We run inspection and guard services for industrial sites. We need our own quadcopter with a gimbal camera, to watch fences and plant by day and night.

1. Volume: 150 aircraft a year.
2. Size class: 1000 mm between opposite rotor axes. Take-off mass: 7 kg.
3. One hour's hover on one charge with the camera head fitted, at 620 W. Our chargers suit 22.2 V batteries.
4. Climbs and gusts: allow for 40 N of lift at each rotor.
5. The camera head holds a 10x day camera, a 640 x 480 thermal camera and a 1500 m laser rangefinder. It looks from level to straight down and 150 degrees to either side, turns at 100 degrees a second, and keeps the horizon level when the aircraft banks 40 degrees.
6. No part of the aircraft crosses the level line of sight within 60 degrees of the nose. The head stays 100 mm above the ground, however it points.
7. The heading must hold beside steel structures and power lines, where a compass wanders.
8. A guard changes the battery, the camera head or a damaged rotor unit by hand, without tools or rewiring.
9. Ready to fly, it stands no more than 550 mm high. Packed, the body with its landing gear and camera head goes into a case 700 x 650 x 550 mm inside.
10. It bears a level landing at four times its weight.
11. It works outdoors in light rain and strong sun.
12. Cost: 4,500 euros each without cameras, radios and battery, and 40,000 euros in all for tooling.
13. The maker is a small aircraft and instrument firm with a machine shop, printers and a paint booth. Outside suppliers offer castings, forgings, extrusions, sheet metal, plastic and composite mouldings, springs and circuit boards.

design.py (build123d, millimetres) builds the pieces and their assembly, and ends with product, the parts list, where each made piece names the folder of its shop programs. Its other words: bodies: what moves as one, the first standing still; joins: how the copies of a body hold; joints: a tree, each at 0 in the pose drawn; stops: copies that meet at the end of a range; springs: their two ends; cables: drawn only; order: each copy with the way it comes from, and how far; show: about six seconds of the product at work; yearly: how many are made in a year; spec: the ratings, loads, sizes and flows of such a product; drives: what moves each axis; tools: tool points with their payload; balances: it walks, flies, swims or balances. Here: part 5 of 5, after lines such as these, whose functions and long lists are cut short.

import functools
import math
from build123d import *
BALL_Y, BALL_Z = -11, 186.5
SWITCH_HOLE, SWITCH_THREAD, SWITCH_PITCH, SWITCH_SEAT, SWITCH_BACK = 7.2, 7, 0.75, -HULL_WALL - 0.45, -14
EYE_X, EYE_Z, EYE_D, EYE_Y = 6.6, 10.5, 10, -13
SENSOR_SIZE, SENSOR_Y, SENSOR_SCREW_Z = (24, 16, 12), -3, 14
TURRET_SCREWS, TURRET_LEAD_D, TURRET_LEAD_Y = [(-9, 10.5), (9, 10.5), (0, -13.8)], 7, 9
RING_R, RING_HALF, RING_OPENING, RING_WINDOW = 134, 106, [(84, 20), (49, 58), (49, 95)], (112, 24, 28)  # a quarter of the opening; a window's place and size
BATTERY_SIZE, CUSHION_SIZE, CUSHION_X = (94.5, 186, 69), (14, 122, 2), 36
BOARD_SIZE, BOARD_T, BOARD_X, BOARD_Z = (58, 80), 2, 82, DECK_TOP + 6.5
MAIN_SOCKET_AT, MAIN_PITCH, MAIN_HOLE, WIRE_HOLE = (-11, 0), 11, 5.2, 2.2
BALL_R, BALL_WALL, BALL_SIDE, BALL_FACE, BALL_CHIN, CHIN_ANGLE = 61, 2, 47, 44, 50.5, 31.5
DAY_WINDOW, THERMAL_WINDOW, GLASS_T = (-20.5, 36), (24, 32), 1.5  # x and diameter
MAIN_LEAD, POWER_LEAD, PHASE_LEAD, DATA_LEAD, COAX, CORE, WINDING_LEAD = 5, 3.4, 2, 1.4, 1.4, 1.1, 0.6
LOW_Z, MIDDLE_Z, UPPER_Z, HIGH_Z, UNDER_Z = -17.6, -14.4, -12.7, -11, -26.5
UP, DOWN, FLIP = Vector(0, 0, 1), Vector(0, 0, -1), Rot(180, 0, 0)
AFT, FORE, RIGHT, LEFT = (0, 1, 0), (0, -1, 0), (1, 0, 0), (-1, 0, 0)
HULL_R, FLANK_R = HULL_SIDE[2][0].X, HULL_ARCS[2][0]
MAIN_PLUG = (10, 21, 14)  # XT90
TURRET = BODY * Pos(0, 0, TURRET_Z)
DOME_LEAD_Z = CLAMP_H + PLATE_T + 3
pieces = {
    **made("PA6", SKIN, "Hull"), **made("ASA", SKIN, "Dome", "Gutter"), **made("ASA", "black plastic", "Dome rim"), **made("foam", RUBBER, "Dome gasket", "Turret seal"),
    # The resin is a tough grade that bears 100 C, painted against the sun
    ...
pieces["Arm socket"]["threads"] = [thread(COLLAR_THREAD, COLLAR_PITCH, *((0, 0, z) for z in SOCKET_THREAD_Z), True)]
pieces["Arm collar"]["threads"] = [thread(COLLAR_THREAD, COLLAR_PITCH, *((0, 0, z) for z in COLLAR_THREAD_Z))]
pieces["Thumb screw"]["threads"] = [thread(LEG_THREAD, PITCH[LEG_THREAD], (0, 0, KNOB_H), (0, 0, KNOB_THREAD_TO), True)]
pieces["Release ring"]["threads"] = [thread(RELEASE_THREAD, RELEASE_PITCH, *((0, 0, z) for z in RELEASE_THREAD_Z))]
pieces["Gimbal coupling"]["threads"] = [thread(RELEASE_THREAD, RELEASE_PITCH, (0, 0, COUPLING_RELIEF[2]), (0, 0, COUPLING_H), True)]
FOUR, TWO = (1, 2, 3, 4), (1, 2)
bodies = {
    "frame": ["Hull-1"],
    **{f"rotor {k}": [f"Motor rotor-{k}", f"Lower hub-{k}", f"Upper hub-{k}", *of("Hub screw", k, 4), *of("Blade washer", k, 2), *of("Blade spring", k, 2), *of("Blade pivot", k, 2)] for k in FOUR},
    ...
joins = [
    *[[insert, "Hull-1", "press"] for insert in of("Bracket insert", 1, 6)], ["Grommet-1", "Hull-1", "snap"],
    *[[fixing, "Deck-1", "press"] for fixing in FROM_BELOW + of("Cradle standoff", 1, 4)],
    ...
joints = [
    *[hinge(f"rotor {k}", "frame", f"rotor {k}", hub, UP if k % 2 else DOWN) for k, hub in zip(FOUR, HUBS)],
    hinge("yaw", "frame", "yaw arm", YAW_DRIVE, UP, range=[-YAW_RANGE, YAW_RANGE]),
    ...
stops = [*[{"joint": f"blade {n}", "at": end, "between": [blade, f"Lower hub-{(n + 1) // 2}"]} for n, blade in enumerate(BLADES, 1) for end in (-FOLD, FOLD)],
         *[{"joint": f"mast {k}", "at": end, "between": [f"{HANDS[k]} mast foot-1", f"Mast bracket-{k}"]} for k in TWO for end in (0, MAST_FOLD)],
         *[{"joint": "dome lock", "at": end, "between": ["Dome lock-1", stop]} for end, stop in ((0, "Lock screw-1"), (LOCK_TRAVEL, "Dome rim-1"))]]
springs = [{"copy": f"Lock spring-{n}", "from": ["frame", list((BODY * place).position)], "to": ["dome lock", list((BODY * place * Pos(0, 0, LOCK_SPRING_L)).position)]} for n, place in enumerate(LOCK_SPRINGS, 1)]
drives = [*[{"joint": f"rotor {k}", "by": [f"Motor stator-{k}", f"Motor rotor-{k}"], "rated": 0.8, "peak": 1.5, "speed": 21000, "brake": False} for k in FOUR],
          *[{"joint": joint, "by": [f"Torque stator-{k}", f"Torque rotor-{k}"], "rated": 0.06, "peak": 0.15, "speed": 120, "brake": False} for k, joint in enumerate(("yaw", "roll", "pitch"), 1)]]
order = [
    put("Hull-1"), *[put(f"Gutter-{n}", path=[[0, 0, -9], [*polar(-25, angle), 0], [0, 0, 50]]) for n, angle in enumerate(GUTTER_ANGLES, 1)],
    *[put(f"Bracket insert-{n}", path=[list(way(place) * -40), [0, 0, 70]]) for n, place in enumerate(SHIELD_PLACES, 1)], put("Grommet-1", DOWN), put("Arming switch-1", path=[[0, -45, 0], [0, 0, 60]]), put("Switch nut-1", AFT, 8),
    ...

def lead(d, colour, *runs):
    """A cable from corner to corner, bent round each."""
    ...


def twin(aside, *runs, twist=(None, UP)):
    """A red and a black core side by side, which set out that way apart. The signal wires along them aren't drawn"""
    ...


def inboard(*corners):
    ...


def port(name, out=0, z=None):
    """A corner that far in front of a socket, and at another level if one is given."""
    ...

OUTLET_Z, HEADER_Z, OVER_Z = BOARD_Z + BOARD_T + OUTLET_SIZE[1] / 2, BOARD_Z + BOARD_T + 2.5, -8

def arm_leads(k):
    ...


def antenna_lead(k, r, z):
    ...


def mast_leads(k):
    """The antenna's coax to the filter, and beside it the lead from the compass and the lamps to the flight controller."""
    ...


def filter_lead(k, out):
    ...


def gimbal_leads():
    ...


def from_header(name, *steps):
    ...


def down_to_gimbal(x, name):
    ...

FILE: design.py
# Rails
#   22.2 V  battery > XT90 plug, which isolates everything > shunt on the power board > a 40 A plug and a 14 AWG pair to each arm; 28 A in hover, 77 A at twice the weight, 112 A at most
#   gimbal  22.2 V through a 5 A fuse of its own and 8 A plugs: 0.35 A for sensors and boards, 1.85 A with all three motors at rated torque, 4.1 A with all at peak
#   12 V    fused step-down converter on the power board, 3 A: the video radio alone, 0.5 A
#   5 V     fused step-down converter on the power board, 3 A: flight controller, and through it the control radio, the receiver, the filter, the masts and the turret, 1.3 A
# Drives, sensors and switches
#   rotors 1 to 4     sensorless 40 A controller in each pod, with plugs for the three phase leads, the power pair and the white signal pair, which pass the arm's connector; no brake or encoder
#   yaw, roll, pitch  driver board with encoder chip behind each torque motor. The release contact has ten pins: two plus and two minus (6 A a pole), two for CAN, four for Ethernet.
#                     From it, leads with flat plugs of the same ten ways (5 A a pole) run through the three hollow shafts, board to board, to the video processor,
#                     which feeds the cameras and the rangefinder
#   video             video processor > Ethernet through the release contact > gimbal controller > blue lead > video radio; the nose's heading comes back the same way from the flight controller
#   mast heads        antenna > 50 ohm coax > anti-jam unit > coax > satellite receiver, a path for each mast; compass and lamps on CAN and 5 V from the flight controller
#   rod antennas      coax from the video radio to the rear pair, and from the control radio to the front pair
#   turret sensor     to the flight controller, through spring pins that meet the pads on the frame ring as the dome turns shut
#   arming switch     to the flight controller's safety input: it cuts the signal to all four speed controllers, which then stop
# The ties that hold the loom to the deck, and the sleeves where it passes the other metal edges, are not drawn
cables = [
    *[lead(MAIN_LEAD, colour, inboard((BATTERY_SIZE[0] / 2, y, 36), (BOARD_X + MAIN_SOCKET_AT[0], y, 36), (BOARD_X + MAIN_SOCKET_AT[0], y, BOARD_Z + BOARD_T + MAIN_PLUG[2] + 12)))
      for y, colour in ((MAIN_PITCH / 2, "red"), (-MAIN_PITCH / 2, "black"))],
    *[cable for k in FOUR for cable in arm_leads(k)],
    *twin(AFT, inboard(*from_header("autopilot", (48, HEADER_Z), (36, HIGH_Z)), port("pilot, supply"))),
    *twin(AFT, inboard(*from_header("radio", (42, HEADER_Z), (42, UNDER_Z - 2)), port("video, supply", 13, UNDER_Z - 2), port("video, supply", 13), port("video, supply"))),
    *twin(AFT, inboard(*from_header("gimbal", (42, HEADER_Z), (42, UNDER_Z)), *down_to_gimbal(1.2, "gimbal, supply"))),
    lead(DATA_LEAD, "blue", inboard(port("video, gimbal"), port("video, gimbal", 13), port("video, gimbal", 13, UNDER_Z), *down_to_gimbal(-1.2, "gimbal, video"))),
    lead(DATA_LEAD, "blue", inboard(port("pilot, video"), port("video, pilot"))),
    *twin(AFT, inboard(port("pilot, control"), port("control, pilot"))),
    *twin(RIGHT, inboard(port("pilot, receiver"), port("receiver, pilot"))),
    *twin(UP, inboard(port("filter, supply"), port("filter, supply", 7), port("receiver, supply", 7), port("receiver, supply"))), filter_lead(1, 10), filter_lead(2, 13.5),
    *twin(UP, inboard((0, HULL_R + SWITCH_BACK, 0), (0, 130, 0), (12, 112, MIDDLE_Z), (32, 92, MIDDLE_Z), port("pilot, switch", 5), port("pilot, switch"))),
    *twin(RIGHT, ("frame", TURRET, (0, SENSOR_Y + SENSOR_SIZE[1] / 2, EYE_Z), (0, TURRET_LEAD_Y, EYE_Z), (0, TURRET_LEAD_Y, -12)),
          inboard((20, 50, 90), (26, 92, 72), port("dome, turret", 16, 46), port("dome, turret", 12), port("dome, turret"))),
    *twin(UP, inboard(port("dome, pilot"), port("dome, pilot", 10), (-18, RING_R + 4, DOME_LEAD_Z), (-18, RING_R + 4, MIDDLE_Z - 1), (-31.5, 88, MIDDLE_Z - 1), port("pilot, turret", 4.5), port("pilot, turret"))),
    antenna_lead(1, 136, -22.5), antenna_lead(2, 136, -22.5), antenna_lead(3, 132, -20), antenna_lead(4, 132, -20),
    *mast_leads(1), *mast_leads(2), *gimbal_leads(),
]

SPIN = [f"rotor {k}" for k in FOUR]
product = {
    "name": "Surveillance quadcopter with ball gimbal", "yearly": 150, "balances": True,
    "pieces": pieces, "bodies": bodies, "joins": joins, "joints": joints, "stops": stops, "springs": springs, "drives": drives, "cables": cables, "order": order,
    "tools": [{"on": "Zoom camera-1", "at": [DAY_WINDOW[0], BALL_Y - BALL_FACE, BALL_Z], "payload_kg": 0}],  # the gimbal with its sensors is the payload
    "show": [{"move": {**dict.fromkeys(SPIN, 720 * n), "yaw": yaw, "pitch": pitch, "roll": roll}, "seconds": 1.2, "steady": True}
             for n, (yaw, pitch, roll) in enumerate([(-90, 30, 0), (-40, 85, 0), (95, 40, 30), (40, -20, -30), (0, 0, 0)], 1)],
    "spec": {"grams": 7000, "size": [None, None, 500], "volts": 22.2, "watts": 620, "run_hours": 1, "loads": [{"on": "Motor seat-1", "newtons": 40, "way": [0, 0, 1]}]},
}
